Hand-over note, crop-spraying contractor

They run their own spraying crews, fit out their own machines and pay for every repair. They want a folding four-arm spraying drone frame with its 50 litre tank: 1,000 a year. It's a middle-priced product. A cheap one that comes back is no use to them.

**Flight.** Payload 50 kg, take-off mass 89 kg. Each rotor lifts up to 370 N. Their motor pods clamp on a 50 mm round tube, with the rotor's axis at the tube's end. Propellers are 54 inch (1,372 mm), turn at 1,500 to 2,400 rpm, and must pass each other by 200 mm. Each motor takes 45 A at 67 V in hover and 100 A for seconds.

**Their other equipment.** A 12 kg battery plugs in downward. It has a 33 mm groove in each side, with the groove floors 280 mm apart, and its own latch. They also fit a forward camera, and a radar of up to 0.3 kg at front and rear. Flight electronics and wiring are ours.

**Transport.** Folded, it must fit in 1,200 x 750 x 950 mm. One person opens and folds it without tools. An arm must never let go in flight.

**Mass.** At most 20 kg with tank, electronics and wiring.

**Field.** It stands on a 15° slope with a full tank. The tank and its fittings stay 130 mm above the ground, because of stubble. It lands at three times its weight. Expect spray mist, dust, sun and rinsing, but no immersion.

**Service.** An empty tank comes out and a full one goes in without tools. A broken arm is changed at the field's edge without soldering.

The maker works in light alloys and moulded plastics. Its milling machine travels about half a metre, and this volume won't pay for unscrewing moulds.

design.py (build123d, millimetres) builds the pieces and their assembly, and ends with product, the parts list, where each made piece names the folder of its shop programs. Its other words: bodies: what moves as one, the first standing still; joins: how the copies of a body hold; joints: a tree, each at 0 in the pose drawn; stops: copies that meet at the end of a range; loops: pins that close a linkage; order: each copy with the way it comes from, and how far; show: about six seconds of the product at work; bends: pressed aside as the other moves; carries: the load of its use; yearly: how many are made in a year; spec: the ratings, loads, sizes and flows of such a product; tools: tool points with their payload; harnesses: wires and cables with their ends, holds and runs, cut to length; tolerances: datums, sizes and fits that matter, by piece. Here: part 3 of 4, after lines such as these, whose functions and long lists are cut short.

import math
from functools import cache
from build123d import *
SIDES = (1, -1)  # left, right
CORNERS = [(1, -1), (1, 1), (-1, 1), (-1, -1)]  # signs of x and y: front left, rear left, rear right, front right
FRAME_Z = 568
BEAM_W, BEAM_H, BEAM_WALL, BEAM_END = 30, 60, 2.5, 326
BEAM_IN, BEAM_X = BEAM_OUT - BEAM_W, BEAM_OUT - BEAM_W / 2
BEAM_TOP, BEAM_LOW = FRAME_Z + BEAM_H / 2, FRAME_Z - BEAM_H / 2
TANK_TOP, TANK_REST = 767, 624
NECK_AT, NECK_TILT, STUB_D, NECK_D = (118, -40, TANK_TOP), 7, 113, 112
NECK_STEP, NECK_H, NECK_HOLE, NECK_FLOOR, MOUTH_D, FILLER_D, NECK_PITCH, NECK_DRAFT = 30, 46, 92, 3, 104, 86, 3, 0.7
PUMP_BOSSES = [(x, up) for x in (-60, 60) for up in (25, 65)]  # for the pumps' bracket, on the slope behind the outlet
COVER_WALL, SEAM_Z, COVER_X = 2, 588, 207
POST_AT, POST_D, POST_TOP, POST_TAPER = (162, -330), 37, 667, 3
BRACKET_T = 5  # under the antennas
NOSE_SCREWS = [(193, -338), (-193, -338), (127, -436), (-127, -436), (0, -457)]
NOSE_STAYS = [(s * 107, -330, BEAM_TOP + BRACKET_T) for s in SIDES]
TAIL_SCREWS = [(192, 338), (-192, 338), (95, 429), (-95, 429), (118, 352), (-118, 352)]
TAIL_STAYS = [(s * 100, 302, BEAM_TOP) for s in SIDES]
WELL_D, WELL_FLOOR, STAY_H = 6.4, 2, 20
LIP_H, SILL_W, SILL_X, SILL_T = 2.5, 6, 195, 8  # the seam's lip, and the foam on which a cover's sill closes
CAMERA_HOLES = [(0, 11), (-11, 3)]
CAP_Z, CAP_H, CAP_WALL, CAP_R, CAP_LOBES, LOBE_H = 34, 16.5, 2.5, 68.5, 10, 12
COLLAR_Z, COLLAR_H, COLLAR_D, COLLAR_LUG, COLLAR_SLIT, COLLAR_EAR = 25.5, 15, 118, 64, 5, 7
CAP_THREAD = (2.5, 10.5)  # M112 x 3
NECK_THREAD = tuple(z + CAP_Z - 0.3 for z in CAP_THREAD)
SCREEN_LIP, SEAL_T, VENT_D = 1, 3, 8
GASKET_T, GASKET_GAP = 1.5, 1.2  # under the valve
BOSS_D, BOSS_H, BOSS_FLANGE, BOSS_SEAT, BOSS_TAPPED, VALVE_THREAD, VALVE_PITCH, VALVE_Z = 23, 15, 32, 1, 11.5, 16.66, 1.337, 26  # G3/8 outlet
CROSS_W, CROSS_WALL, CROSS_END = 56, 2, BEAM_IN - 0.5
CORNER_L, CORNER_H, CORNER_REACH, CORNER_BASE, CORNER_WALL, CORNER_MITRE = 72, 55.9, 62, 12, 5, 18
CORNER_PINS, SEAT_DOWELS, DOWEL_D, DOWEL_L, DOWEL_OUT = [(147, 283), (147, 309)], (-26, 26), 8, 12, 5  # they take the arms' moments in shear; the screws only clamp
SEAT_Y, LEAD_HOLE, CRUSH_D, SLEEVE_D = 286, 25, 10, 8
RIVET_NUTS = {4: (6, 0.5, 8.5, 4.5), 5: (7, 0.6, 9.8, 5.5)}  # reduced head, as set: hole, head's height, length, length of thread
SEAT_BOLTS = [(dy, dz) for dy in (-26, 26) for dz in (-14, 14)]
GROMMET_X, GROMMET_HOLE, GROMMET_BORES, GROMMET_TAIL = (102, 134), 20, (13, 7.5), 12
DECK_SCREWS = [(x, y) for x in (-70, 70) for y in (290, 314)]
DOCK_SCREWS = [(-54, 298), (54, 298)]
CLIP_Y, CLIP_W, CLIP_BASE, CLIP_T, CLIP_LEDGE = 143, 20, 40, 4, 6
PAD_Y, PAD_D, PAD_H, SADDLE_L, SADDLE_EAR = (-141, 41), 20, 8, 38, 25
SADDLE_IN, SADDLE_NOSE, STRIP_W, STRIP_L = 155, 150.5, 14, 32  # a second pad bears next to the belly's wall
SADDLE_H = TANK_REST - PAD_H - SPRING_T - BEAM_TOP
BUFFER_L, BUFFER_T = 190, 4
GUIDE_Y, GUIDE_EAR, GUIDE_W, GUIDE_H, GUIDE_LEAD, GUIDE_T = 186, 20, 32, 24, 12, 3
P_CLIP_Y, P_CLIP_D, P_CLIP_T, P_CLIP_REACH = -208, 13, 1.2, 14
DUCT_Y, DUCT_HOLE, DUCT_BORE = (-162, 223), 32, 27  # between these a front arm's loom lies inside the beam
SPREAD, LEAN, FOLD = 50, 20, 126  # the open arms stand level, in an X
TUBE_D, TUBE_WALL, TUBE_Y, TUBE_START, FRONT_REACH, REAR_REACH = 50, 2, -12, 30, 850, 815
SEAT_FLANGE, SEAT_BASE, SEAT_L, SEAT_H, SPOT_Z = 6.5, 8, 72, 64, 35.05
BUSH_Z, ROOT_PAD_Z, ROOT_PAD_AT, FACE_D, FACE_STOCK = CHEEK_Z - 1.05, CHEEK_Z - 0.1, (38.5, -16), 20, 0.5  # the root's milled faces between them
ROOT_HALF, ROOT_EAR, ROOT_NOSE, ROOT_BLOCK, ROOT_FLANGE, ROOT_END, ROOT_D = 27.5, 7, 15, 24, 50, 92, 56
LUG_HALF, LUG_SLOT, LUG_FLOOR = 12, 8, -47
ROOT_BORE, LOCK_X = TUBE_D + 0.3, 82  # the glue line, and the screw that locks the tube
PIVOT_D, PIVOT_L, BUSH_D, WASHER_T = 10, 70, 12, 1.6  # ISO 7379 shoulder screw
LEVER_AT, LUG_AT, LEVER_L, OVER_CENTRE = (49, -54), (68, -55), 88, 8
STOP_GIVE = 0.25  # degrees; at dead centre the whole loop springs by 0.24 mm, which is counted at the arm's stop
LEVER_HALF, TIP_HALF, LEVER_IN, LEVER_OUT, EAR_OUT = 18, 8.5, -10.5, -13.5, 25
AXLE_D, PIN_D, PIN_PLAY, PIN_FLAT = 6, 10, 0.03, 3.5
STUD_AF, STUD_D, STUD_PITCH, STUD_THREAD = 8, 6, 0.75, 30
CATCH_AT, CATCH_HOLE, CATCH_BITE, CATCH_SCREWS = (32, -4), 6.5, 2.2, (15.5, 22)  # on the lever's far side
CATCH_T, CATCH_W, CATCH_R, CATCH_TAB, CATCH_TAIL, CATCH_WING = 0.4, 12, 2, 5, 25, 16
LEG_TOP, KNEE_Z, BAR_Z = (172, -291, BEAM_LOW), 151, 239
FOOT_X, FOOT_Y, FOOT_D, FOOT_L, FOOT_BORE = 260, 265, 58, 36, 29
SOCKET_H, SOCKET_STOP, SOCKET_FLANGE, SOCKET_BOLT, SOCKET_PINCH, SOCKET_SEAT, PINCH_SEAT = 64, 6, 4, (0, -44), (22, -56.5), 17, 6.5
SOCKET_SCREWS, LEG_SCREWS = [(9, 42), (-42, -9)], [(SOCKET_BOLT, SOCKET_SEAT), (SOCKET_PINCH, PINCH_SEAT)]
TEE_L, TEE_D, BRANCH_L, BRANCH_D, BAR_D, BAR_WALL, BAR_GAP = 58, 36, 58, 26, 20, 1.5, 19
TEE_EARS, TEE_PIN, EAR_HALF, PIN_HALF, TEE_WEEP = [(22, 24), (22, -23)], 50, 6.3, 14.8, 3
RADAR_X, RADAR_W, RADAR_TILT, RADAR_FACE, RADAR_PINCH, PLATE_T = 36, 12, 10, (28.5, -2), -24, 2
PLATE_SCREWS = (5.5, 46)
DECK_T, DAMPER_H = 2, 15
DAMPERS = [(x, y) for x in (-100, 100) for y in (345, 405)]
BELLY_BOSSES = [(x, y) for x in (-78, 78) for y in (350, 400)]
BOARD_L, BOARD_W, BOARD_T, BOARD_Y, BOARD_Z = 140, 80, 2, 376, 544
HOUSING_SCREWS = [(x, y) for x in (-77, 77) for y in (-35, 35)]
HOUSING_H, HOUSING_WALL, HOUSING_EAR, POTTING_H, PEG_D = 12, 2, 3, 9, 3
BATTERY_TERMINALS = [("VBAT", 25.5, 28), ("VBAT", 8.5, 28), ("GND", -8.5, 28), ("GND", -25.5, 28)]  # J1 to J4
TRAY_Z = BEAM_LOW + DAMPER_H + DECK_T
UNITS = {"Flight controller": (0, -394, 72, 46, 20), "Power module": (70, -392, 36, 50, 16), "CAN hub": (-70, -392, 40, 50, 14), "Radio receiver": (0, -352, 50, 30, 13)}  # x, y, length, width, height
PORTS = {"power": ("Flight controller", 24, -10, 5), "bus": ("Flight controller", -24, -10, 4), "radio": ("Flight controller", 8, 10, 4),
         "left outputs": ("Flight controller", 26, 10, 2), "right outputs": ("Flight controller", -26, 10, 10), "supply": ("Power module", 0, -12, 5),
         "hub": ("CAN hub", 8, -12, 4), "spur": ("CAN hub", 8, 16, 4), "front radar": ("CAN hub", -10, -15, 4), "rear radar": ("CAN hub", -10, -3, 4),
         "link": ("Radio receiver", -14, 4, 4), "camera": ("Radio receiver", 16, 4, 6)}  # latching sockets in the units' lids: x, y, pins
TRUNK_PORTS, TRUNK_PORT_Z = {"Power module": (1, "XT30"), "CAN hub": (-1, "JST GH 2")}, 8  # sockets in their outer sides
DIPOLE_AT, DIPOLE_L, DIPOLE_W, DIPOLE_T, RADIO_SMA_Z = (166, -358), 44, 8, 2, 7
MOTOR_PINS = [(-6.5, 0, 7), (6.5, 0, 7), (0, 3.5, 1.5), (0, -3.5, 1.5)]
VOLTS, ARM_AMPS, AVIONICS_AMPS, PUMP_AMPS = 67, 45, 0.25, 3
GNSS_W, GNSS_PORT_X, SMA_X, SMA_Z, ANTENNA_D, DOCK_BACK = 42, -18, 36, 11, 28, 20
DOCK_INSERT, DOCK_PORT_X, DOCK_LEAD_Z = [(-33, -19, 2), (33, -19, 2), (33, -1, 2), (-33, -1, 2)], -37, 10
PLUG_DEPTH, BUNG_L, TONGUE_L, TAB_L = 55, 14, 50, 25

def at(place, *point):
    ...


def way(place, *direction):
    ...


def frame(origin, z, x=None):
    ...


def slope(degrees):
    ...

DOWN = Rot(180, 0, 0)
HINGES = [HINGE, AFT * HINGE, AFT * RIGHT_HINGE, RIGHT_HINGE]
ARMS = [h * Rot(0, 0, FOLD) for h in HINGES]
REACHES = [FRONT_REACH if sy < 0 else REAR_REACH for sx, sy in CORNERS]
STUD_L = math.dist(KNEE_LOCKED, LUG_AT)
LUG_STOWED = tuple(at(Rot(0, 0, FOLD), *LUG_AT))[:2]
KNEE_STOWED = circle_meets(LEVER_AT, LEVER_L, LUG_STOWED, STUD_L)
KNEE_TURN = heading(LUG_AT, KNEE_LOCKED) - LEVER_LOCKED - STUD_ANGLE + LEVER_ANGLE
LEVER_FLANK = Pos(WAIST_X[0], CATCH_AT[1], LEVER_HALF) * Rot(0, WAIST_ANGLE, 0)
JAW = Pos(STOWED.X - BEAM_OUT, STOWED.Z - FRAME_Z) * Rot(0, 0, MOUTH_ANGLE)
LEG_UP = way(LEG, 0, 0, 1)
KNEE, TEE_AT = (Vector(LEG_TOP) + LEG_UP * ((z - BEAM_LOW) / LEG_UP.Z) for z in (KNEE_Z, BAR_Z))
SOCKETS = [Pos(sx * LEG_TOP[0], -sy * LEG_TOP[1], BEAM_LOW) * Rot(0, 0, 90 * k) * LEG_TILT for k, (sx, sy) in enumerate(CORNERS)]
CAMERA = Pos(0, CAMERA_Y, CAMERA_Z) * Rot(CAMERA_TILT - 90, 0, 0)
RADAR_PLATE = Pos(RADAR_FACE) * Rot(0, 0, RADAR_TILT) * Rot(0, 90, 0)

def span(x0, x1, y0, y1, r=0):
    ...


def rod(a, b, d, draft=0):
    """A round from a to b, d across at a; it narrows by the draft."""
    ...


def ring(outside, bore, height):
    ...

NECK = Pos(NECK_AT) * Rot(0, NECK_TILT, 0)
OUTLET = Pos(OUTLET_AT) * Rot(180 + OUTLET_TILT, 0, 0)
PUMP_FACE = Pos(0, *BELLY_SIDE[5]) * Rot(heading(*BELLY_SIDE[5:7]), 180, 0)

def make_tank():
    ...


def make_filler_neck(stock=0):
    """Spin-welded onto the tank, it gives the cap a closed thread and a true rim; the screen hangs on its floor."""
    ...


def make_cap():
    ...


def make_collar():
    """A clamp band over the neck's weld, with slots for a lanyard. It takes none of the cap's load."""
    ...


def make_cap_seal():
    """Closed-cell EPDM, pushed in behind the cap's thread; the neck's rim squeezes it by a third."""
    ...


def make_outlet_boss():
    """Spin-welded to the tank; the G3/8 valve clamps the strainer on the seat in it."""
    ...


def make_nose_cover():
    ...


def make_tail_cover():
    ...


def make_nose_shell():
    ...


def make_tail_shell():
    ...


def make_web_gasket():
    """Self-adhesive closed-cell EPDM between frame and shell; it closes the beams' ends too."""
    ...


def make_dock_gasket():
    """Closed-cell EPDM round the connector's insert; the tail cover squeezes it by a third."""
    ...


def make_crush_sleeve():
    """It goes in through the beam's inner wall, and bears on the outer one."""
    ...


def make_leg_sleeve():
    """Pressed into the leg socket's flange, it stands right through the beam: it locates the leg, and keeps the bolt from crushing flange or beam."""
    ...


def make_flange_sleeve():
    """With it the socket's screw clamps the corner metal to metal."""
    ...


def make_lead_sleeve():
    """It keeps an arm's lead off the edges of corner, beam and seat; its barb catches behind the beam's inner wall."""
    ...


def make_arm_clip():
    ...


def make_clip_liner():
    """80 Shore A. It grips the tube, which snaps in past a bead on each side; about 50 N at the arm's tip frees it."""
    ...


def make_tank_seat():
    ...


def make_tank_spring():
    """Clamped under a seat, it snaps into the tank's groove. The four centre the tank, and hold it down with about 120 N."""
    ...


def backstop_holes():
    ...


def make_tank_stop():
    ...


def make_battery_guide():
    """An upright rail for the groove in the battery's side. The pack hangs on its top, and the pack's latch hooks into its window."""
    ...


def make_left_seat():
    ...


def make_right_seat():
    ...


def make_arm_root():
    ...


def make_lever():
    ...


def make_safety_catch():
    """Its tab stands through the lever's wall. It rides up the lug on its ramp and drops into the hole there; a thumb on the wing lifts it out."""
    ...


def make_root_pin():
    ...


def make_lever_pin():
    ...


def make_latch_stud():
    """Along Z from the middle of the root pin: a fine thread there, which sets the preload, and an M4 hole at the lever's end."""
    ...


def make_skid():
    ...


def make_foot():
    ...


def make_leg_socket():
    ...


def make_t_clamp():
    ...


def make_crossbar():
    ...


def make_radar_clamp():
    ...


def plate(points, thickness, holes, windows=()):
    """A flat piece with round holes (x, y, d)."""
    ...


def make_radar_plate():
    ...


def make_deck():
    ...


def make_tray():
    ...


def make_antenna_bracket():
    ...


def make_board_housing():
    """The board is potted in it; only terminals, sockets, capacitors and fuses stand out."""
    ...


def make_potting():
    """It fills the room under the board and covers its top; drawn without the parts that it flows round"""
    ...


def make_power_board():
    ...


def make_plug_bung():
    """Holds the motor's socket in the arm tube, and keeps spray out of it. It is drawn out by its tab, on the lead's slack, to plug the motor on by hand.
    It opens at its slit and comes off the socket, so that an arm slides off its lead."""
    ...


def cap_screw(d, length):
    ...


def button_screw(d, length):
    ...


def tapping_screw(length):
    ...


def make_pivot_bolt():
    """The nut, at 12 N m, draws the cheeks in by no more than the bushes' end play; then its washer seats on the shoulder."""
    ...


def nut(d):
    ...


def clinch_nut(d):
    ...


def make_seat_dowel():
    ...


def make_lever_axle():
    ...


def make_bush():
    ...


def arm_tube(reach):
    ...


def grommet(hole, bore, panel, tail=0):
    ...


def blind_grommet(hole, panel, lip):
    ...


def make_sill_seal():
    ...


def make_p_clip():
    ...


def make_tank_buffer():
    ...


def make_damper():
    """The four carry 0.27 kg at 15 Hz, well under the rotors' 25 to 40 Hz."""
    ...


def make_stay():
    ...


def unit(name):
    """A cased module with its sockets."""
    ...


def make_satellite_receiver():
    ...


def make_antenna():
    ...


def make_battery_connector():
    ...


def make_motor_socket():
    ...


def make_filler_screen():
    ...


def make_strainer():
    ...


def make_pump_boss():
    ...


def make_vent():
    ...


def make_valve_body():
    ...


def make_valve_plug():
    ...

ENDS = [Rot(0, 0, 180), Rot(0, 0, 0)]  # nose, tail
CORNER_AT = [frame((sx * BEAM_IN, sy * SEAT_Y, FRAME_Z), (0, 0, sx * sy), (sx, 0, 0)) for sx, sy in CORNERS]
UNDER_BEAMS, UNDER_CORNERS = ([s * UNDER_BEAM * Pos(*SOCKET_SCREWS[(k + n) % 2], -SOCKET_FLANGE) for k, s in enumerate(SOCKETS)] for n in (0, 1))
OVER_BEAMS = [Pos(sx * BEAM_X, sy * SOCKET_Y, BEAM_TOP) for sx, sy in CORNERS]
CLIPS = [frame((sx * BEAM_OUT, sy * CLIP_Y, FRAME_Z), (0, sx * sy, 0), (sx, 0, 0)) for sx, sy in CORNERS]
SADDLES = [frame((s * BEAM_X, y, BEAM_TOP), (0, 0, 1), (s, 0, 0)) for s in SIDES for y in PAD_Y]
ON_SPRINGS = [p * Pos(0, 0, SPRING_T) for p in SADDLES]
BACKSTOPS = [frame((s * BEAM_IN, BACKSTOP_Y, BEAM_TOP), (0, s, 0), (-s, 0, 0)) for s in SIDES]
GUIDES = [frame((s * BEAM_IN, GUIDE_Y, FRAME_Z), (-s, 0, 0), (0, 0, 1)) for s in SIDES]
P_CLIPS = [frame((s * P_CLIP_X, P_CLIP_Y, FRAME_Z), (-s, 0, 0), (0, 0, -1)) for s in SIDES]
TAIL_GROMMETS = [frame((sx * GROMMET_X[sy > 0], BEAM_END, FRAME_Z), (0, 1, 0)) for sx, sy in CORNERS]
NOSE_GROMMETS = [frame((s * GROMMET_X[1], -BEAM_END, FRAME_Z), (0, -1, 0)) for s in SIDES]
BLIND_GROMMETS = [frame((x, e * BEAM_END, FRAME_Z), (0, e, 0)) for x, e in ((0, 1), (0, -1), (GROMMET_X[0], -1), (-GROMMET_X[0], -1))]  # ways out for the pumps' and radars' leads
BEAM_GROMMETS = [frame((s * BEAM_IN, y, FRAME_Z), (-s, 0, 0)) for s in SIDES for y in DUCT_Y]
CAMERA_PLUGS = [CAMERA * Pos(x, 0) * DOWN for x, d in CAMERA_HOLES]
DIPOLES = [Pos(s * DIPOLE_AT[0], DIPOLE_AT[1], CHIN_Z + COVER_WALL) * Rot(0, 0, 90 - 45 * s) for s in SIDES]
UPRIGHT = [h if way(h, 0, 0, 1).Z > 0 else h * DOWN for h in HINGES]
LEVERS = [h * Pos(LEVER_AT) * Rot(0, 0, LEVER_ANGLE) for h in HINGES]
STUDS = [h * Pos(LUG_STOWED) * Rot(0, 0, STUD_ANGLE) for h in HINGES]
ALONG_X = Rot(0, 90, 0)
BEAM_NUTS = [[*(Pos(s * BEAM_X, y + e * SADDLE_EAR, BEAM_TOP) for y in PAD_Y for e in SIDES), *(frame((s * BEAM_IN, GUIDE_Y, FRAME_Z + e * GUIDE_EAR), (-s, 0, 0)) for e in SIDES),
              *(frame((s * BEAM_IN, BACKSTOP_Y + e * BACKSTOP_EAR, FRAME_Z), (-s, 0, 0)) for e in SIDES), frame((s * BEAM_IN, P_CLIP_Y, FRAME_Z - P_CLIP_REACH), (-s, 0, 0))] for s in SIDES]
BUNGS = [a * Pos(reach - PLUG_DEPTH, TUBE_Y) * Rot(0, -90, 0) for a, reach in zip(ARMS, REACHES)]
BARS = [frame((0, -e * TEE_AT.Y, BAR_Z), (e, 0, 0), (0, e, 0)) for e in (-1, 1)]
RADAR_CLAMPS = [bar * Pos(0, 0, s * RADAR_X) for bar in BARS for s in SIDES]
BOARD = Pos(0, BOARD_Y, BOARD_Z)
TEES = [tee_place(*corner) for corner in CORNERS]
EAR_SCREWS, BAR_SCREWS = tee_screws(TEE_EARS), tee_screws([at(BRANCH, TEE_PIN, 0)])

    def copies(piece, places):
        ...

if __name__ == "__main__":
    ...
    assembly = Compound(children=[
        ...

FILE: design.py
        *copies(make_crush_sleeve(), [c * Pos(0, dy, dz) * ALONG_X for c in CORNER_AT for dy, dz in SEAT_BOLTS]),  # Crush sleeve
        *copies(make_lead_sleeve(), [c * Pos(-CORNER_BASE, 0) * ALONG_X for c in CORNER_AT]),  # Lead sleeve
        *copies(make_left_seat(), HINGES[:2]),  # Left seat
        *copies(make_right_seat(), HINGES[2:]),  # Right seat
        *copies(make_seat_dowel(), [c * Pos(BEAM_W - DOWEL_OUT, dy) * ALONG_X for c in CORNER_AT for dy in SEAT_DOWELS]),  # Seat dowel
        *copies(cap_screw(6, 50), [c * Pos(-CORNER_BASE, dy, dz) * Rot(0, -90, 0) for c in CORNER_AT for dy, dz in SEAT_BOLTS]),  # Seat bolt
        *copies(make_arm_clip(), CLIPS),  # Arm clip
        *copies(make_clip_liner(), [c * JAW for c in CLIPS]),  # Clip liner
        *copies(button_screw(5, 16), [c * Pos(CLIP_T, 0) * ALONG_X for c in CLIPS]),  # Clip screw
        *copies(make_tank_spring(), SADDLES),  # Tank spring
        *copies(make_tank_seat(), ON_SPRINGS),  # Tank seat
        *copies(button_screw(4, 12), [p * Pos(0, s * SADDLE_EAR, 4) for p in ON_SPRINGS for s in SIDES]),  # Tank seat screw
        *copies(rod((0, 0, 0), (0, 0, PAD_H), PAD_D), [p * Pos(0, 0, SADDLE_H) for p in ON_SPRINGS]),  # Tank pad
        *copies(plate(span(0, STRIP_W, -STRIP_L / 2, STRIP_L / 2, 3), PAD_H, []), [p * Pos(SADDLE_IN + 0.5 - BEAM_X, 0, SADDLE_H) for p in ON_SPRINGS]),  # Wall pad
        *copies(make_tank_stop(), BACKSTOPS),  # Tank stop
        *copies(button_screw(4, 12), [p * Pos(mouth) * ALONG_X for p in BACKSTOPS for mouth, *hole in backstop_holes()]),  # Tank stop screw
        Pos(0, CROSS_W - BEAM_END, BEAM_LOW) * make_tank_buffer(),  # Tank buffer-1
        *copies(make_battery_guide(), GUIDES),  # Battery guide
        *copies(button_screw(4, 12), [g * Pos(s * GUIDE_EAR, 0, GUIDE_T) for g in GUIDES for s in SIDES]),  # Guide screw
        *copies(make_p_clip(), P_CLIPS),  # Cable clip
        *copies(button_screw(4, 12), [p * Pos(P_CLIP_REACH, 0, 2 * P_CLIP_T + 0.2) for p in P_CLIPS]),  # Cable clip screw
        *copies(grommet(GROMMET_HOLE, GROMMET_BORES[0], CROSS_WALL, GROMMET_TAIL), TAIL_GROMMETS),  # Grommet
        *copies(grommet(GROMMET_HOLE, GROMMET_BORES[1], CROSS_WALL, GROMMET_TAIL), NOSE_GROMMETS),  # Nose grommet
        *copies(grommet(DUCT_HOLE, DUCT_BORE, BEAM_WALL), BEAM_GROMMETS),  # Beam grommet
        *copies(blind_grommet(GROMMET_HOLE, CROSS_WALL, 2.5), BLIND_GROMMETS),  # Blind grommet
        *copies(make_arm_root(), ARMS),  # Arm root
        *copies(arm_tube(FRONT_REACH), [a * Pos(TUBE_START, TUBE_Y) * ALONG_X for a in ARMS[::3]]),  # Front tube
        *copies(arm_tube(REAR_REACH), [a * Pos(TUBE_START, TUBE_Y) * ALONG_X for a in ARMS[1:3]]),  # Rear tube
        *copies(button_screw(4, 12), [a * Pos(LOCK_X, LUG_FLOOR) * Rot(90, 0, 0) for a in ARMS]),  # Tube screw
        *copies(make_bush(), [a * side * Pos(0, 0, BUSH_Z) for a in ARMS for side in (Pos(), DOWN)]),  # Bush
        *copies(make_pivot_bolt(), [h * Pos(0, 0, SPOT_Z) for h in UPRIGHT]),  # Pivot bolt
        *copies(ring(16, 8.4, WASHER_T), [h * DOWN * Pos(0, 0, SPOT_Z) for h in UPRIGHT]),  # Pivot washer
        *copies(nut(8), [h * DOWN * Pos(0, 0, SPOT_Z + WASHER_T) for h in UPRIGHT]),  # Pivot nut
        *copies(make_lever(), LEVERS),  # Lever
        *copies(make_safety_catch(), [p * Pos(0, CATCH_AT[1]) for p in LEVERS]),  # Safety catch
        *copies(button_screw(3, 5), [p * LEVER_FLANK * Pos(x, 0, CATCH_T) for p in LEVERS for x in CATCH_SCREWS]),  # Catch screw
        *copies(make_lever_axle(), [h * Pos(*LEVER_AT, -EAR_OUT) for h in HINGES]),  # Lever axle
        *copies(make_root_pin(), STUDS),  # Root pin
        *copies(make_latch_stud(), [s * ALONG_X * Rot(0, 0, 90) for s in STUDS]),  # Latch stud
        *copies(make_lever_pin(), [s * Pos(STUD_L, 0) for s in STUDS]),  # Lever pin
        *copies(button_screw(4, 16), [s * Pos(STUD_L + PIN_FLAT, 0) * ALONG_X for s in STUDS]),  # Stud screw
        *copies(make_plug_bung(), BUNGS),  # Plug bung
        *copies(make_motor_socket(), BUNGS),  # Motor socket
        *copies(make_skid(), [Rot(0, 0, 0), Rot(0, 0, 180)]),  # Skid
        *copies(make_foot(), [frame((sx * FOOT_X, sy * FOOT_Y, FOOT_D / 2), (0, 1, 0)) for sx, sy in CORNERS]),  # Foot
        *copies(make_leg_socket(), SOCKETS),  # Leg socket
        *copies(make_leg_sleeve(), UNDER_BEAMS),  # Leg sleeve
        *copies(make_flange_sleeve(), UNDER_CORNERS),  # Flange sleeve
        *copies(cap_screw(4, 40), [s * Pos(SOCKET_SEAT, *SOCKET_BOLT) * ALONG_X for s in SOCKETS]),  # Leg bolt
        *copies(cap_screw(4, 20), [s * Pos(PINCH_SEAT, *SOCKET_PINCH) * ALONG_X for s in SOCKETS]),  # Leg screw
        *copies(nut(4), [s * Pos(-seat, *p) * Rot(0, -90, 0) for s in SOCKETS for p, seat in LEG_SCREWS]),  # Leg nut
        *copies(cap_screw(5, 75), [p * DOWN * Pos(0, 0, 1) for p in UNDER_BEAMS]),  # Socket bolt
        *copies(ring(10, 5.3, 1), [*(p * DOWN for p in UNDER_BEAMS + UNDER_CORNERS), *OVER_BEAMS]),  # Socket washer
        *copies(nut(5), [p * Pos(0, 0, 1) for p in OVER_BEAMS]),  # Socket nut
        *copies(cap_screw(5, 12), [p * DOWN * Pos(0, 0, 1) for p in UNDER_CORNERS]),  # Socket screw
        *copies(make_t_clamp(), TEES),  # T clamp
        *copies(cap_screw(3, 18), [p * Pos(0, 0, EAR_HALF) for p in EAR_SCREWS]),  # Ear screw
        *copies(nut(3), [p * DOWN * Pos(0, 0, EAR_HALF) for p in EAR_SCREWS]),  # Ear nut
        *copies(cap_screw(3, 35), [p * Pos(0, 0, PIN_HALF) for p in BAR_SCREWS]),  # Crossbar screw
        *copies(nut(3), [p * DOWN * Pos(0, 0, PIN_HALF) for p in BAR_SCREWS]),  # Crossbar nut
        *copies(make_crossbar(), [frame((BAR_GAP - TEE_AT.X, -e * TEE_AT.Y, BAR_Z), (1, 0, 0), (0, -e * LEG_UP.Y, LEG_UP.Z)) for e in (-1, 1)]),  # Crossbar
        *copies(make_radar_clamp(), RADAR_CLAMPS),  # Radar clamp
        *copies(tapping_screw(22), [c * Pos(RADAR_PINCH, 10) * Rot(-90, 0, 0) for c in RADAR_CLAMPS]),  # Radar clamp screw
        *copies(make_radar_plate(), [bar * RADAR_PLATE for bar in BARS]),  # Radar plate
        *copies(tapping_screw(9.5), [c * RADAR_PLATE * Pos(0, up, PLATE_T) for c in RADAR_CLAMPS for up in PLATE_SCREWS]),  # Radar plate screw
        *copies(make_deck(), [e * Pos(0, 0, BEAM_LOW - DECK_T) for e in ENDS]),  # Deck
        *copies(button_screw(4, 8), [e * Pos(x, y, BEAM_LOW - DECK_T) * DOWN for e in ENDS for x, y in DECK_SCREWS]),  # Deck screw
        *copies(clinch_nut(4), [Pos(x, -y, BEAM_LOW - DECK_T) * DOWN for x, y in DAMPERS]),  # Damper nut
        *copies(clinch_nut(3), [Pos(x, BOARD_Y + y, BEAM_LOW - DECK_T) * DOWN for x, y in HOUSING_SCREWS]),  # Board nut
        *copies(make_damper(), [Pos(x, -y, BEAM_LOW) for x, y in DAMPERS]),  # Damper
        Pos(0, 0, TRAY_Z - DECK_T) * make_tray(),  # Tray-1
        *copies(button_screw(4, 6), [Pos(x, -y, TRAY_Z) for x, y in DAMPERS]),  # Tray screw
        Pos(*UNITS["Flight controller"][:2], TRAY_Z) * unit("Flight controller"),  # Flight controller-1
        Pos(*UNITS["Power module"][:2], TRAY_Z) * unit("Power module"),  # Power module-1
        Pos(*UNITS["CAN hub"][:2], TRAY_Z) * unit("CAN hub"),  # CAN hub-1
        Pos(*UNITS["Radio receiver"][:2], TRAY_Z) * unit("Radio receiver"),  # Radio receiver-1
        Pos(0, -DOCK_SCREWS[0][1], BEAM_TOP) * make_satellite_receiver(),  # Satellite receiver-1
        Pos(0, DOCK_SCREWS[0][1], BEAM_TOP) * make_battery_connector(),  # Battery connector-1
        *copies(button_screw(4, 8), [e * Pos(x, y, BEAM_TOP + 3) for e in ENDS for x, y in DOCK_SCREWS]),  # Unit screw
        *copies(make_antenna_bracket(), [frame((s * POST_AT[0], POST_AT[1], BEAM_TOP + BRACKET_T * (s < 0)), (0, 0, s), (s, 0, 0)) for s in SIDES]),  # Antenna bracket
        *copies(make_antenna(), [Pos(s * POST_AT[0], POST_AT[1], BEAM_TOP + BRACKET_T) for s in SIDES]),  # Antenna
        Pos(0, BOARD_Y, BEAM_LOW) * make_board_housing(),  # Board housing-1
        BOARD * make_power_board(),  # Power board-1
        Pos(0, BOARD_Y, BEAM_LOW) * make_potting(),  # Potting-1
        *copies(cap_screw(3, 8), [Pos(x, BOARD_Y + y, BEAM_LOW + HOUSING_EAR) for x, y in HOUSING_SCREWS]),  # Board screw
        *copies(make_web_gasket(), [e * frame((0, BEAM_END, BEAM_LOW), (0, 1, 0), (-1, 0, 0)) for e in ENDS]),  # Web gasket
        *copies(make_sill_seal(), [e * Pos(0, 0, BEAM_TOP) for e in ENDS]),  # Sill seal
        Pos(0, DOCK_SCREWS[0][1], BEAM_TOP + 20) * make_dock_gasket(),  # Dock gasket-1
        make_nose_shell(),  # Nose shell-1
        CAMERA_PLUGS[0] * blind_grommet(CAMERA_HOLES[0][1], COVER_WALL, 0.8),  # Camera plug-1
        CAMERA_PLUGS[1] * blind_grommet(CAMERA_HOLES[1][1], COVER_WALL, 0.8),  # Small plug-1
        *copies(plate(span(-DIPOLE_L / 2, DIPOLE_L / 2, -DIPOLE_W / 2, DIPOLE_W / 2, 1), DIPOLE_T, []), DIPOLES),  # Radio aerial
        make_tail_shell(),  # Tail shell-1
        *copies(tapping_screw(9.5), [e * Pos(x, y, BEAM_LOW) for e in ENDS for x, y in BELLY_BOSSES]),  # Shell screw
        make_nose_cover(),  # Nose cover-1
        make_tail_cover(),  # Tail cover-1
        *copies(tapping_screw(9.5), [Pos(x, y, SEAM_Z + WELL_FLOOR) for x, y in NOSE_SCREWS + TAIL_SCREWS]),  # Cover screw
        *copies(make_stay(), [Pos(p) for p in NOSE_STAYS + TAIL_STAYS]),  # Stay
        *copies(cap_screw(3, 8), [Pos(x, y, z + STAY_H + WELL_FLOOR) for x, y, z in NOSE_STAYS + TAIL_STAYS]),  # Stay screw
        make_tank(),  # Tank-1
        OUTLET * make_outlet_boss(),  # Outlet boss-1
        OUTLET * Pos(0, 0, BOSS_SEAT) * make_strainer(),  # Strainer-1
        OUTLET * Pos(0, 0, BOSS_H) * ring(BOSS_D, 17, GASKET_T),  # Outlet gasket-1
        OUTLET * make_valve_body(),  # Valve body-1
        OUTLET * make_valve_plug(),  # Valve plug-1
        NECK * make_filler_neck(),  # Filler neck-1
        *copies(make_pump_boss(), [PUMP_FACE * Pos(p) for p in PUMP_BOSSES]),  # Pump boss
        NECK * Pos(0, 0, COLLAR_Z) * make_collar(),  # Collar-1
        NECK * Pos(-COLLAR_EAR, -COLLAR_LUG, COLLAR_Z) * Rot(0, -90, 0) * cap_screw(3, 18),  # Collar screw-1
        NECK * Pos(COLLAR_EAR, -COLLAR_LUG, COLLAR_Z) * ALONG_X * nut(3),  # Collar nut-1
        NECK * Pos(0, 0, NECK_STEP + NECK_FLOOR) * make_filler_screen(),  # Filler screen-1
        NECK * Pos(0, 0, CAP_Z + CAP_H - CAP_WALL - SEAL_T) * make_cap_seal(),  # Cap seal-1
        NECK * Pos(0, 0, CAP_Z) * make_cap(),  # Cap-1
        NECK * Pos(0, 0, CAP_Z + CAP_H) * make_vent(),  # Vent-1
    ])


# The product

CORNER_NAMES = ["front left", "rear left", "rear right", "front right"]
TUBES = ["Front tube-1", "Rear tube-1", "Rear tube-2", "Front tube-2"]
SEATS = ["Left seat-1", "Left seat-2", "Right seat-1", "Right seat-2"]
DECK_NUTS = ["Damper nut", "Board nut"]  # nose, tail
UP, UNDER = (0, 0, 1), (0, 0, -1)


def some(piece, count, group=0):
    """The names of a piece's copies, or of one group of them."""
    return [f"{piece}-{group * count + n + 1}" for n in range(count)]


def one(piece, k):
    return f"{piece}-{k + 1}"


def put(names, direction, travel):
    return {"put": [names] if isinstance(names, str) else names, "from": direction, "travel": travel}


def shell_step(name, end):
    """It is slid in under the deck, and lifted against it."""
    return {"put": [name], "path": [(0, 0, -15), (0, end * 110, 0)]}


def made(material, finish, *names, **more):
    return {n: {"folder": n.lower().replace(" ", "_"), "material": material, "finish": finish, **more} for n in names}


def standard(size, *names, finish="blackened steel"):
    return {n: {"bought": size, "material": "stainless steel 304", "finish": finish} for n in names}


def sold(what, material, finish, grams, **more):
    return {"bought": what, "material": material, "finish": finish, "grams": grams, **more}


def thread(male, d, pitch, z0, z1, place=Pos()):
    return {"male": male, "d": d, "pitch": pitch, "from": at(place, 0, 0, z0), "to": at(place, 0, 0, z1)}


PIECES = {
    **made("aluminium 6061-T6", "#2b2b2b paint", "Side beam", "Cross member", "Crossbar"),
    **made("aluminium 6061-T6", "aluminium", "Corner", "Crush sleeve", "Leg sleeve", "Flange sleeve"),
    **made("aluminium 6063-T6", "#202020 paint", "Skid"),
    **made("aluminium A380", "#222222 paint", "Left seat", "Right seat", "Arm root", "Lever"),
    **made("stainless steel 303", "stainless steel", "Lever pin"),
    **made("alloy steel 42CrMo4", "zinc steel", "Root pin", threads=[thread(False, STUD_D, STUD_PITCH, -PIN_D / 2, PIN_D / 2, ALONG_X)]),
    **made("alloy steel 42CrMo4", "zinc steel", "Latch stud", threads=[thread(True, STUD_D, STUD_PITCH, -PIN_D / 2, STUD_THREAD - PIN_D / 2 - 2)]),
    **made("stainless spring steel 301", "blackened steel", "Safety catch", "Tank spring", flexible=True),
    **made("aluminium 5052-H32", "#2b2b2b paint", "Radar plate"),
    **made("aluminium 5052-H32", "aluminium", "Deck", "Tray", "Antenna bracket"),
    **made("PA6-GF30", "#1c1c1c plastic", "Arm clip", "Tank seat", "Tank stop", "Battery guide", "Leg socket", "T clamp", "Radar clamp"),
    **made("PC-ABS", "#8790a3 plastic", "Nose cover", "Nose shell", "Tail cover", "Tail shell"),
    **made("PC-ABS V0", "black plastic", "Board housing"),
    **made("rubber EPDM", "black rubber", "Foot", "Clip liner", "Plug bung", "Lead sleeve"),
    **made("foam", "black rubber", "Cap seal", "Web gasket", "Dock gasket"),
    **made("HDPE", "#eaf2fa plastic", "Tank"),
    **made("HDPE", "#eaf2fa plastic", "Outlet boss", threads=[thread(False, VALVE_THREAD, VALVE_PITCH, BOSS_H - BOSS_TAPPED, BOSS_H)]),
    **made("PP", "#161616 plastic", "Cap", threads=[thread(False, NECK_D, NECK_PITCH, *CAP_THREAD)]),
    **made("HDPE", "#eaf2fa plastic", "Filler neck", threads=[thread(True, NECK_D, NECK_PITCH, *NECK_THREAD)]),
    **made("PP-GF30", "#161616 plastic", "Collar"),
    **made("FR4", "green", "Power board"),
    "Front tube": sold(f"roll-wrapped 3K carbon tube 50 x 46 x {FRONT_REACH - TUBE_START}, with one 4.3 hole", "carbon fibre", "#1d1d1b plastic", 380),
    "Rear tube": sold(f"roll-wrapped 3K carbon tube 50 x 46 x {REAR_REACH - TUBE_START}, with one 4.3 hole", "carbon fibre", "#1d1d1b plastic", 365),
    "Bush": sold("flanged composite bush 10 x 12 x 9, flange 18", "mild steel strip with sintered bronze and PTFE lining", "tin-plated steel", 3.4),
    "Pivot bolt": sold("shoulder screw 10 x 70, M8, ISO 7379, 12.9, zinc flake", "alloy steel", "zinc steel", 57, threads=[thread(True, 8, 1.25, -PIVOT_L, -PIVOT_L - 13)]),
    "Lever axle": sold(f"knurled hinge pin {AXLE_D} x {2 * EAR_OUT}, straight knurl at one end, hardened", "stainless steel 420", "blackened steel", 11),
    "Corner pin": sold("slotted spring pin DIN 1481 8 x 10, heavy duty, chamfered at one end only, zinc flake", "spring steel", "zinc steel", 2.3),
    "Tank pad": sold("self-adhesive pad 20 x 8, polyurethane 95 Shore A", "TPU", "black rubber", 3),
    "Wall pad": sold(f"self-adhesive pad {STRIP_L} x {STRIP_W} x {PAD_H}, polyurethane 95 Shore A", "TPU", "black rubber", 4),
    "Tank buffer": sold(f"EPDM edge channel for {CROSS_WALL} mm sheet, {BUFFER_L} long", "rubber EPDM", "black rubber", 10),
    "Cable clip": sold("nylon P-clip 13 mm, 10 wide, M4, black", "PA6", "black plastic", 1, flexible=True),
    **{name: sold(f"sleeved EPDM grommet for a {GROMMET_HOLE} mm hole, bore {bore}, {CROSS_WALL} mm panel", "rubber EPDM", "black rubber", 3, flexible=True) for name, bore in zip(("Grommet", "Nose grommet"), GROMMET_BORES)},
    "Beam grommet": sold(f"EPDM grommet for a {DUCT_HOLE} mm hole, bore {DUCT_BORE}, {BEAM_WALL} mm panel", "rubber EPDM", "black rubber", 3, flexible=True),
    **{name: sold(f"blind EPDM grommet for a {d} mm hole, 2 mm panel", "rubber EPDM", "black rubber", grams, flexible=True)
       for name, d, grams in (("Blind grommet", GROMMET_HOLE, 1.8), ("Camera plug", CAMERA_HOLES[0][1], 0.5), ("Small plug", CAMERA_HOLES[1][1], 0.05))},
    "Sill seal": sold(f"self-adhesive closed-cell EPDM foam tape {SILL_W} x {SILL_T}, 500 long", "foam", "black rubber", 3.5),
    "Damper": sold("waisted silicone gel mount 15 x 15 M4, 0.6 N/mm, stud 10 mm and tapped hole", "silicone", "black rubber", 6, threads=[thread(True, 4, 0.7, 0, -10), thread(False, 4, 0.7, DAMPER_H, DAMPER_H - 5)]),
    "Stay": sold("male-female hexagon standoff M3 x 20 + 6, 5.5 across flats, stainless", "stainless steel 304", "stainless steel", 4, threads=[thread(True, 3, 0.5, 0, -6), thread(False, 3, 0.5, STAY_H, STAY_H - 8)]),
    "Flight controller": sold("agricultural flight controller 5 V 3 W, cased, with PWM outputs, CAN and S.BUS", "aluminium", "dark grey paint", 87),
    "Power module": sold("power module 20 to 90 V in, 5 V 3 A out, with voltage sense, potted", "aluminium", "black paint", 41),
    "CAN hub": sold("CAN hub 5 V 0.5 W, terminated, cased", "ABS", "black plastic", 30),
    "Radio receiver": sold("radio receiver 2.4 GHz 5 V 1 W, with two aerial sockets and a camera input", "ABS", "black plastic", 20),
    "Radio aerial": sold("self-adhesive 2.4 GHz dipole antenna 44 x 8 with coaxial lead", "ABS", "black plastic", 1.5),
    "Potting": sold("two-part soft polyurethane potting compound, UL94 V0, poured", "rubber PU", "dark grey rubber", 80),
    "Satellite receiver": sold("dual-antenna RTK satellite receiver with compass, 5 V 2 W", "ABS", "dark grey plastic", 110),
    "Antenna": sold("helical GNSS antenna 28 x 58 with M5 stud and coaxial lead", "ABS", "black plastic", 24, threads=[thread(True, 5, 0.8, 0, -BRACKET_T)]),
    "Battery connector": sold("12-blade drone battery connector 100 V 300 A, 500 A for seconds, with floating insert, guide pins, data socket and AWG4 leads", "PA6-GF30 V0", "black plastic", 130),
    "Motor socket": sold("latching motor socket 100 V 75 A, 150 A for seconds, with two signal pins, snap-in", "PA6 V0", "black plastic", 18),
    "Filler screen": sold("filler basket 85 x 60, stainless mesh in PP", "PP", "white plastic", 28),
    "Strainer": sold("thimble strainer G3/8, stainless mesh in PP", "PP", "blue plastic", 2),
    "Outlet gasket": sold("flat sealing washer 17 x 23 x 1.5 for G3/8, FKM", "rubber FKM", "black rubber", 0.5),
    "Vent": sold("snap-in vent valve for an 8 mm hole, 20 L/min inward", "rubber EPDM", "black rubber", 0.5, flexible=True),
    "Pump boss": sold("spin-weld boss 24 x 12, HDPE, with a blind M5 insert", "HDPE", "#eaf2fa plastic", 4, threads=[thread(False, 5, 0.8, 12, 3)]),
    "Valve body": sold("angle plug valve G3/8 to 12 mm hose, PP", "PP", "black plastic", 14, threads=[thread(True, VALVE_THREAD, VALVE_PITCH, BOSS_SEAT + SCREEN_LIP + 4, BOSS_H + GASKET_GAP)]),
    "Valve plug": sold("angle plug valve G3/8 to 12 mm hose, PP", "PP", "black plastic", 4),
    **{name: sold(f"blind rivet nut M{d}, reduced head, zinc-plated, as set in a {BEAM_WALL} mm wall", "zinc steel", "zinc steel", grams, threads=[thread(False, d, pitch, RIVET_NUTS[d][3] - RIVET_NUTS[d][2], -RIVET_NUTS[d][2])])
       for name, d, pitch, grams in (("Rivet nut", 4, 0.7, 1.1), ("Clip nut", 5, 0.8, 1.6))},
    # Every screw that goes into metal without a nylon-insert nut has a locking patch to DIN 267-28
    **standard("CLINCH M4", "Deck nut", "Unit nut", "Damper nut", finish="stainless steel"),
    **standard("CLINCH M3", "Stay nut", "Board nut", finish="stainless steel"),
    **standard("ISO7380 M5x16", "Clip screw"),
    **standard("ISO7380 M5x12", "Bracket screw"),
    **standard("ISO7380 M5x8", "Upper corner screw", "Lower corner screw"),
    **standard("ISO7380 M4x12", "Tank seat screw", "Tank stop screw", "Guide screw", "Cable clip screw", "Tube screw"),
    **standard("ISO7380 M4x8", "Deck screw", "Unit screw"),
    **standard("ISO7380 M4x6", "Tray screw"),
    **standard("ISO7380 M4x16", "Stud screw"),
    **standard("ISO7380 M3x5", "Catch screw"),
    **standard("ISO4762 M6x50", "Seat bolt"),
    **standard("ISO4762 M5x75", "Socket bolt"),
    **standard("ISO4762 M5x12", "Socket screw"),
    **standard("ISO4762 M4x40", "Leg bolt"),
    **standard("ISO4762 M4x20", "Leg screw"),
    **standard("ISO4762 M3x35", "Crossbar screw"),
    **standard("ISO4762 M3x18", "Ear screw", "Collar screw"),
    **standard("ISO4762 M3x8", "Stay screw", "Board screw"),
    **standard("TAPPING 2.9x9.5", "Shell screw", "Cover screw"),
    **standard("TAPPING 2.9x9.5", "Radar plate screw", finish="stainless steel"),
    **standard("TAPPING 2.9x22", "Radar clamp screw"),
    **standard(f"ISO2338 {DOWEL_D}x{DOWEL_L}", "Seat dowel", finish="stainless steel"),
    **standard("ISO7089 M8", "Pivot washer"),
    **standard("ISO7089 M5", "Socket washer"),
    **standard("ISO7040 M8", "Pivot nut"),
    **standard("ISO7040 M5", "Socket nut"),
    **standard("ISO10511 M4", "Leg nut"),
    **standard("ISO10511 M3", "Collar nut", "Ear nut", "Crossbar nut"),
}

def frame_order():
    steps = [{"put": some("Cross member", 2)}, put(some("Deck nut", 8), UP, 8), put([*some("Unit nut", 4), *some("Stay nut", 2)], UNDER, 8)]
    for side, (name, s) in enumerate(zip(("left side", "right side"), SIDES)):
        nuts = some("Rivet nut", len(BEAM_NUTS[side]), side)
        beam = [{"put": [one("Side beam", side)]}, put(nuts[:4], UP, 15), put(nuts[4:], (-s, 0, 0), 15), put(some("Clip nut", 2, side), (s, 0, 0), 15)]
        for k in (2 * side, 2 * side + 1):
            seat = f"{CORNER_NAMES[k]} seat"
            steps.append({"group": seat, "steps": [{"put": [SEATS[k]]}, put(some("Seat dowel", 2, k), (-s, 0, 0), 15)]})
            beam += [put(some("Crush sleeve", 4, k), (-s, 0, 0), 35), put("@" + seat, (s, 0, 0), 30)]
            beam += [put(one("Corner", k), (-s, 0, 0), 30), put([*some("Seat bolt", 4, k), one("Lead sleeve", k)], (-s, 0, 0), 110)]
        steps += [{"group": name, "steps": beam}, put("@" + name, (s, 0, 0), 70)]
    steps += [put(some("Corner pin", 8), UP, 15), put(some("Corner pin", 8, 1), UNDER, 15)]
    steps += [put(some("Antenna bracket", 2), UP, 20), put([*some("Upper corner screw", 8), *some("Bracket screw", 4)], UP, 20), put(some("Lower corner screw", 8), UNDER, 20)]
    for k, (sx, sy) in enumerate(CORNERS):
        steps += [put(one("Arm clip", k), (sx, 0, 0), 30), put(one("Clip screw", k), (sx, 0, 0), 60), put(one("Clip liner", k), way(CLIPS[k] * JAW, 1, 0, 0), 70)]
    steps += [put(some("Tank spring", 4), UP, 70), put(some("Tank seat", 4), UP, 20), put(some("Tank seat screw", 8), UP, 30), put([*some("Tank pad", 4), *some("Wall pad", 4)], UP, 20), put("Tank buffer-1", (0, 1, 0), 15)]
    for k, s in enumerate(SIDES):
        steps += [put(names, (-s, 0, 0), 45) for names in (one("Cable clip", k), one("Cable clip screw", k), one("Tank stop", k), some("Tank stop screw", 2, k), one("Battery guide", k), some("Guide screw", 2, k))]
    grommets = {"Grommet": TAIL_GROMMETS, "Nose grommet": NOSE_GROMMETS, "Beam grommet": BEAM_GROMMETS, "Blind grommet": BLIND_GROMMETS}
    return steps + [put(one(name, k), way(g, 0, 0, 1), 15) for name, places in grommets.items() for k, g in enumerate(places)]


def gear_order():
    steps = []
    for side, name in enumerate(("left skid", "right skid")):
        skid = [{"put": [one("Skid", side)]}]
        for k in (2 * side, 2 * side + 1):
            leg, out = way(SOCKETS[k], 0, 0, 1), way(SOCKETS[k], 1, 0, 0)
            skid += [{"put": [one("Foot", k)], "along": one("Skid", side)}, put(one("T clamp", k), leg, 350), put(one("Leg socket", k), leg, 70)]
            skid += [put([one("Leg bolt", k), one("Leg screw", k)], out, 50), put(some("Leg nut", 2, k), -out, 20), put([one("Leg sleeve", k), one("Flange sleeve", k)], UP, 10)]
        steps.append({"group": name, "steps": skid})
    gear = [{"put": ["@left skid"]}, put(some("Crossbar", 2), (-1, 0, 0), 50), put(some("Radar clamp", 4), (-1, 0, 0), 260), put("@right skid", (-1, 0, 0), 50)]
    for k, place in enumerate(BAR_SCREWS):
        out = way(place, 0, 0, 1)
        gear += [put([*some("Ear screw", 2, k), one("Crossbar screw", k)], out, 40), put([*some("Ear nut", 2, k), one("Crossbar nut", k)], -out, 20)]
    for k, bar in enumerate(BARS):
        out = way(bar * RADAR_PLATE, 0, 0, 1)
        gear += [put(some("Radar clamp screw", 2, k), UP, 30), put(one("Radar plate", k), out, 20), put(some("Radar plate screw", 4, k), out, 20)]
    steps += [{"group": "landing gear", "steps": gear}, put("@landing gear", UNDER, 80), put(some("Socket washer", 4, 2), UP, 10)]
    return steps + [put(some("Socket washer", 8), UNDER, 10), put(some("Socket bolt", 4), UNDER, 80), put(some("Socket nut", 4), UP, 15), put(some("Socket screw", 4), UNDER, 20)]


def arm_order(k):
    axis, up, along, stud = way(HINGES[k], 0, 0, 1), way(UPRIGHT[k], 0, 0, 1), way(ARMS[k], 1, 0, 0), way(STUDS[k], 1, 0, 0)
    arm, lever = (f"{CORNER_NAMES[k]} {what}" for what in ("arm", "lever"))
    bushes = some("Bush", 2, k)
    return [
        {"group": arm, "steps": [{"put": [one("Arm root", k)]}, put(bushes[0], axis, 15), put(bushes[1], -axis, 15),
                                 put(TUBES[k], along, 70), put(one("Tube screw", k), way(ARMS[k], 0, -1, 0), 35), put(one("Root pin", k), axis, 35)]},
        put("@" + arm, way(ARMS[k], 0, -1, 0), 110),
        put(one("Pivot bolt", k), up, 90), put(one("Pivot washer", k), -up, 20), put(one("Pivot nut", k), -up, 20),
        put(one("Latch stud", k), stud, 25),
        {"group": lever, "steps": [{"put": [one("Lever", k)]}, put(one("Lever pin", k), axis, 25),
                                   put(one("Safety catch", k), axis, 15), put(some("Catch screw", 2, k), way(LEVERS[k] * LEVER_FLANK, 0, 0, 1), 10)]},
        put("@" + lever, stud, 40), put(one("Lever axle", k), axis, 55), put(one("Stud screw", k), stud, 40),
    ]


def plug_order(k):
    """A loom is soldered to its socket and tied to its bung on the bench, and drawn in from the arm's tip, lugs first; the bung follows it."""
    plug, along = f"{CORNER_NAMES[k]} plug", way(ARMS[k], 1, 0, 0)
    return [{"group": plug, "steps": [{"put": [one("Plug bung", k)]}, put(one("Motor socket", k), along, 45)]}, put("@" + plug, along, PLUG_DEPTH + TONGUE_L + 25)]


def electrics_order():
    decks = [step for k, nuts in enumerate(DECK_NUTS) for step in ({"group": f"deck {k + 1}", "steps": [{"put": [one("Deck", k)]}, put(some(nuts, 4), UNDER, 8)]}, put(f"@deck {k + 1}", UNDER, 15))]
    potted = [{"put": ["Board housing-1"]}, put("Power board-1", UP, 20), {"put": ["Potting-1"], "in_place": "poured"}]
    return [*decks, put(some("Deck screw", 8), UNDER, 15), *(put(one("Web gasket", k), way(e, 0, 1, 0), 10) for k, e in enumerate(ENDS)),
            shell_step("Nose shell-1", -1), shell_step("Tail shell-1", 1), put(some("Shell screw", 8), UP, 20),
            put(["Camera plug-1", "Small plug-1"], way(CAMERA, 0, 0, -1), 10), put(some("Radio aerial", 2), UP, 60),
            put(some("Damper", 4), UP, 20), put("Tray-1", UP, 70), put(some("Tray screw", 4), UP, 15), put([one(name, 0) for name in UNITS], UP, 60),
            put(["Satellite receiver-1", "Battery connector-1", *some("Antenna", 2), *some("Stay", 4)], UP, 20), put(some("Unit screw", 4), UP, 20),
            {"group": "potted board", "steps": potted}, put("@potted board", UP, 70), put(some("Board screw", 4), UP, 35),
            *(step for k in range(4) for step in plug_order(k)), put([*some("Sill seal", 2), "Dock gasket-1"], UP, 35),
            put(["Nose cover-1", "Tail cover-1"], UP, 90), put([*some("Cover screw", len(NOSE_SCREWS + TAIL_SCREWS)), *some("Stay screw", 4)], UP, 70)]


def tank_order():
    neck, out = way(NECK, 0, 0, 1), way(OUTLET, 0, 0, 1)
    return [{"group": "cap", "steps": [{"put": ["Cap-1"]}, put("Cap seal-1", -neck, 25), put("Vent-1", neck, 15)]},
            {"group": "tank", "steps": [{"put": ["Tank-1"]}, put("Filler neck-1", neck, 15), put(some("Pump boss", 4), way(PUMP_FACE, 0, 0, 1), 10), put("Outlet boss-1", out, 15),
                                        put(["Strainer-1", "Outlet gasket-1"], out, 55), put(["Valve body-1", "Valve plug-1"], out, 25), put("Collar-1", neck, 35),
                                        put("Collar screw-1", way(NECK, -1, 0, 0), 25), put("Collar nut-1", way(NECK, 1, 0, 0), 12), put("Filler screen-1", neck, 70), put("@cap", neck, 25)]},
            put("@tank", UP, 650)]


BODIES, JOINTS, LOOPS, STOPS, JOINS, BENDS = {"frame": []}, [], [], [], [], []
for k, name in enumerate(CORNER_NAMES):
    hinge, axis, root, skid = HINGES[k], way(HINGES[k], 0, 0, 1), one("Arm root", k), one("Skid", k // 2)
    BODIES[f"{name} arm"] = [root, TUBES[k], *some("Bush", 2, k), *(one(p, k) for p in ("Tube screw", "Plug bung", "Motor socket"))]
    BODIES[f"{name} lever"] = [one("Lever", k), one("Safety catch", k), *some("Catch screw", 2, k)]
    BODIES[f"{name} stud"] = [one(p, k) for p in ("Latch stud", "Root pin", "Lever pin", "Stud screw")]
    JOINTS += [
        {"name": f"{name} fold", "type": "hinge", "on": "frame", "moves": f"{name} arm", "at": hinge.position, "axis": -axis, "range": [0, FOLD + STOP_GIVE], "holds_by": [one("Clip liner", k), TUBES[k]]},
        {"name": f"{name} latch", "type": "hinge", "on": "frame", "moves": f"{name} lever", "at": at(hinge, *LEVER_AT), "axis": axis},  # the four-bar sets its range
        {"name": f"{name} knee", "type": "hinge", "on": f"{name} lever", "moves": f"{name} stud", "at": at(hinge, *KNEE_STOWED), "axis": axis, "range": [0, KNEE_TURN]},
    ]
    LOOPS.append({"between": [f"{name} stud", f"{name} arm"], "at": at(hinge, *LUG_STOWED), "axis": axis})
    STOPS += [{"joint": f"{name} fold", "at": FOLD, "between": [root, SEATS[k]]}, {"joint": f"{name} fold", "at": 0, "between": [TUBES[k], one("Clip liner", k)]},
              {"joint": f"{name} knee", "at": 0, "between": [TUBES[k], one("Clip liner", k)]}, {"joint": f"{name} knee", "at": KNEE_TURN, "between": [one("Lever", k), root]}]
    BENDS += [[one("Clip liner", k), TUBES[k]], [one("Safety catch", k), root], [one("Tank spring", k), "Tank-1"]]
    JOINS += [[TUBES[k], root, "glue"],  # epoxy, which also keeps the carbon off the aluminium
              *([bush, root, "press"] for bush in some("Bush", 2, k)), [one("Lever axle", k), SEATS[k], "press"],
              [one("Plug bung", k), TUBES[k], "press"], [one("Motor socket", k), one("Plug bung", k), "snap"], [one("Clip liner", k), one("Arm clip", k), "glue"],
              *([one(pad, k), one("Tank seat", k), "glue"] for pad in ("Tank pad", "Wall pad")), [one("Foot", k), skid, "press"], [one("T clamp", k), skid, "clamp"], [one("Leg socket", k), skid, "clamp"],
              [one("Radar clamp", k), one("Crossbar", k // 2), "clamp"], [one("Lead sleeve", k), one("Side beam", k // 2), "press"],
              *([dowel, SEATS[k], "press"] for dowel in some("Seat dowel", 2, k)), *([one(p, k), one("Leg socket", k), "press"] for p in ("Leg sleeve", "Flange sleeve")),
              *([spring_pin, one("Corner", k), "press"] for n in (k, k + 4) for spring_pin in some("Corner pin", 2, n))]
for k, deck_nut in enumerate(DECK_NUTS):
    JOINS += [[nut_name, one("Side beam", k), "crimp"] for nut_name in some("Rivet nut", len(BEAM_NUTS[k]), k) + some("Clip nut", 2, k)]  # set as blind rivets
    JOINS += [[nut_name, one("Cross member", k), "press"] for nut_name in some("Deck nut", 4, k) + some("Unit nut", 2, k) + some("Stay nut", 2 * k)]
    JOINS += [[nut_name, one("Deck", k), "press"] for nut_name in some(deck_nut, 4)]
JOINS += [*([one(seal, k), one("Cross member", k), "glue"] for seal in ("Web gasket", "Sill seal") for k in range(2)), ["Dock gasket-1", "Battery connector-1", "glue"],
          *([aerial, "Nose shell-1", "glue"] for aerial in some("Radio aerial", 2)), *(["Potting-1", piece, "glue"] for piece in ("Board housing-1", "Power board-1")),
          *([one(name, 0), "Tray-1", "glue"] for name in UNITS),  # foam tape
          *([fitting, "Tank-1", "weld"] for fitting in ("Outlet boss-1", "Filler neck-1", *some("Pump boss", 4))),  # spin welds
          ["Collar-1", "Tank-1", "clamp"], ["Tank buffer-1", "Cross member-1", "glue"], *([plug, "Nose shell-1", "snap"] for plug in ("Camera plug-1", "Small plug-1")),
          ["Filler screen-1", "Filler neck-1", "rests"], ["Cap seal-1", "Cap-1", "press"], ["Vent-1", "Cap-1", "snap"]]
BODIES["tank"] = [one(p, 0) for p in ("Tank", "Outlet boss", "Strainer", "Outlet gasket", "Valve body", "Collar", "Collar screw", "Collar nut", "Filler neck", "Filler screen")] + some("Pump boss", 4)
BODIES["cap"] = ["Cap-1", "Cap seal-1", "Vent-1"]
BODIES["valve plug"] = ["Valve plug-1"]
JOINTS += [
    {"name": "tank", "type": "slide", "on": "frame", "moves": "tank", "at": (0, 0, TANK_REST), "axis": UP, "range": [0, 520], "loose": True, "holds_by": ["Tank spring-1", "Tank-1"]},  # it sticks in its four springs, and is pulled straight out by hand
    {"name": "cap", "type": "screw", "on": "tank", "moves": "cap", "at": NECK.position, "axis": way(NECK, 0, 0, 1), "pitch": NECK_PITCH, "range": [0, 1080], "comes_out": True},
    {"name": "valve", "type": "hinge", "on": "tank", "moves": "valve plug", "at": at(OUTLET, 0, 0, VALVE_Z), "axis": way(OUTLET, 0, 0, 1), "holds_by": ["Valve plug-1", "Valve body-1"]},
]
KNEES = [f"{name} knee" for name in CORNER_NAMES]


# Wiring
# VBAT, 67 V from the 18-cell battery, 180 A in hover at 89 kg and 400 A for seconds: battery connector, four AWG4 leads with ring lugs, power board.
#   From there 45 A (100 A for seconds) to each motor socket by ring lugs and two AWG8 silicone leads.
# VAUX, 67 V, 0.25 A behind a 3 A fuse: power board, left loom, power module.
# VPUMP, 67 V, 6 A behind a 10 A fuse: two outlets on the power board, beside a socket for the pumps' commands, the flow meter and the level switch.
# +5V, 1.3 A from the power module, which also reports the pack's voltage: flight controller, and through it radio receiver, CAN hub and satellite receiver.
# PWM: a screened pair of its own from the flight controller to each motor's isolated input; those of the rear motors pass over the power board.
# CAN: one line from the hub along the right loom to the battery's management, terminated at both; the hub has sockets for two radars.
# There is no stop button: the radio disarms, and the battery pulls out.

def lead_way(k):
    """Through the corner and the seat, round the pivot, and in a slack coil up the tube."""
    sx, sy = CORNERS[k]
    coil = [at(ARMS[k] * Pos(x, TUBE_Y) * Rot(90 * n, 0, 0), 0, COIL_R) for n, x in enumerate(range(ROOT_END + 40, REACHES[k] - 150, 45))]
    return [(sx * (BEAM_IN - 18), sy * (SEAT_Y + 4 * sy), FRAME_Z), (sx * BEAM_X, sy * SEAT_Y, FRAME_Z), *(at(HINGES[k], *p) for p in FOLD_LOOP), at(ARMS[k], ROOT_END, TUBE_Y), *coil]


def screened(start, end, nets, first=1, d=3):
    cores = [[net, str(n + 1), str(n + first), CORE_COLOURS[n], 0.05] for n, net in enumerate(nets)]
    return {"kind": f"{len(nets)}x0.14 screened twisted pair cable", "d": d, "from": start, "to": end, "cores": cores}


def on_board(number, **more):
    return {"board": "Power board-1", "ref": f"J{number}", **more}


def gripped(name, place):
    """In the sleeve of a grommet, on a wrap of sealing tape."""
    return {"by": name, "at": at(place, 0, 0, GROMMET_TAIL / 2), "along": FORWARD}


def arm_lead(k):
    sx, sy = CORNERS[k]
    socket = {"on": one("Motor socket", k), "by": "solder", "at": at(BUNGS[k], 0, 0, BUNG_L + 2), "out": way(BUNGS[k], 0, 0, 1), "after": one("Motor socket", k),
              "pins": {str(n + 1): at(BUNGS[k], x, y, BUNG_L + 2) for n, (x, y, d) in enumerate(MOTOR_PINS)}}
    plus, minus = (on_board(5 + 2 * k + n, by="ring M5", out=(sx, 0, slope(LUG_BEND))) for n in (0, 1))
    return {"name": f"{CORNER_NAMES[k]} loom", "after": "Board screw-1",
            "ends": {"plus": plus, "minus": minus, "motor": socket},
            "holds": {"fork": {"at": at(TAIL_GROMMETS[k], 0, 0, GROMMET_TAIL + 3), "along": FORWARD}, "wall": gripped(one("Grommet", k), TAIL_GROMMETS[k]),
                      "tie": {"tie": one("Plug bung", k), "at": at(BUNGS[k], 0, -1, BUNG_L + TONGUE_L - 8), "along": socket["out"], "after": one("Motor socket", k)}},
            "runs": [["tie", 40.1, "motor"], ["plus", TAILS[k][0], "fork"], ["minus", TAILS[k][1], "fork"], ["fork", 9, "wall"]],
            "wires": [["VBAT", "plus.1", "motor.1", "AWG8 silicone red", ARM_AMPS], ["GND", "minus.1", "motor.2", "AWG8 silicone black", ARM_AMPS]]}


def rear_loom(k):
    loom, sx = arm_lead(k), CORNERS[k][0]
    loom["ends"]["command"] = on_board(12 + k)
    loom["runs"] += [["command", 130, (sx * 100, BEAM_END + 50, FRAME_Z + 16), "fork"],
                     {"via": ["wall", 897, (sx * GROMMET_X[1], BEAM_END - 12, FRAME_Z), *lead_way(k), "tie"], "cover": "braid"}]
    return loom | {"cables": [screened("command", "motor", [f"M{k + 1}", "GND"], 3)]}


def front_loom(k, side):
    """It runs inside the beam, and takes a branch on to the nose."""
    loom, unit_name = arm_lead(k), list(TRUNK_PORTS)[side]
    (x, y, length, width, high), (sx, plug) = UNITS[unit_name], TRUNK_PORTS[unit_name]
    level = lambda x, y, z=0: (sx * x, y, FRAME_Z + z)
    loom["ends"] |= {"trunk": on_board(15 + side, fitted_in_place=bool(side)), "command": port(("left outputs", "right outputs")[side]) | {"fitted_in_place": bool(side)},
                     "unit": {"on": one(unit_name, 0), "by": plug, "at": (x + sx * length / 2, y, TRAY_Z + TRUNK_PORT_Z), "out": (sx, 0, 0), "row": (0, 1, 0), "keyed": "labels and lengths"}}
    loom["holds"] |= {"clip": {"by": one("Cable clip", side), "at": level(LOOM_X, P_CLIP_Y), "along": FORWARD}, "branch": {"at": level(LOOM_X - 9, P_CLIP_Y - 28), "along": (-0.7 * sx, -1, 0)},
                      "nose wall": gripped(one("Nose grommet", side), NOSE_GROMMETS[side]), "nose fork": {"at": at(NOSE_GROMMETS[side], 0, 0, GROMMET_TAIL + 3), "along": FORWARD}}
    in_beam = [level(112, 276), level(140, 246), level(BEAM_IN, DUCT_Y[1]), *(level(BEAM_X, y, z) for y, z in ((GUIDE_Y, -7), (CLIP_Y, -15), (100, -16), (0, -16), (-110, -12))), level(BEAM_IN + 1, DUCT_Y[0], -3)]
    loom["runs"] += [["trunk", 118, level(75, BEAM_END + 45, 20), "fork"], {"via": ["wall", 572, level(GROMMET_X[0], BEAM_END - 12), *in_beam, "clip", 30, "branch"], "cover": "braid"},
                     {"via": ["branch", 945, level(133, -264), *lead_way(k), "tie"], "cover": "braid"}, ["branch", 112, level(116, -280), "nose wall", 9, "nose fork"],
                     ["nose fork", 75, "unit"], ["nose fork", 149, level(70, -385, 38), "command"]]
    loom["cables"] = [screened("command", "motor", [f"M{k + 1}", "GND"], 3)]
    if plug == "XT30":
        loom["wires"] += [["VAUX", "trunk.2", "unit.2", "AWG20 silicone red", AVIONICS_AMPS], ["GND", "trunk.1", "unit.1", "AWG20 silicone black", AVIONICS_AMPS]]
    else:
        loom["ends"]["pack"] = dock_end(DOCK_PORT_X, "JST GH 2") | {"row": (1, 0, 0)}
        loom["runs"].append(["pack", 135, level(70, BEAM_END + 50, 30), "fork"])
        loom["cables"] += [screened("pack", "unit", ["CANH", "CANL"]), screened("trunk", "command", TRUNK_NETS, 3, 4.8)]
    return loom


def dock_end(x, by):
    return {"on": "Battery connector-1", "by": by, "at": (x, DOCK_SCREWS[0][1] + DOCK_BACK, BEAM_TOP + DOCK_LEAD_Z), "out": (0, 1, 0)}


def battery_lead(k):
    net, x, y = BATTERY_TERMINALS[k]
    return {"name": f"battery lead {k + 1}", "after": "Board screw-1", "ends": {"dock": dock_end(x, "lead"), "board": on_board(k + 1, by="ring M5", out=(0, -1, slope(LUG_BEND)), mm2=25)},  # DIN 46234 5-25
            "runs": [["dock", 100, "board"]], "wires": [[net, "dock.1", "board.1", "AWG4 silicone " + ("red" if net == "VBAT" else "black"), 2 * ARM_AMPS + PUMP_AMPS]]}


def port(name):
    owner, dx, dy, pins = PORTS[name]
    x, y, length, width, high = UNITS[owner]
    return {"on": one(owner, 0), "by": f"JST GH {pins}", "at": (x + dx, y + dy, TRAY_Z + high), "out": UP, "row": (0, 1, 0), "keyed": "labels and lengths"}


def patch(name, a, b, length, nets, amps):
    colours = ["red", *CORE_COLOURS[:len(nets)], "black"]
    cores = [[net, str(n + 1), str(n + 1), colours[n], amps if net in ("+5V", "GND") else 0.02] for n, net in enumerate(["+5V", *nets, "GND"])]
    return {"name": name, "after": "Unit screw-1", "ends": {"a": a, "b": b}, "runs": [["a", length, "b"]], "cables": [{"kind": f"{len(cores)}x0.14 twisted pair cable", "d": 3, "from": "a", "to": "b", "cores": cores}]}
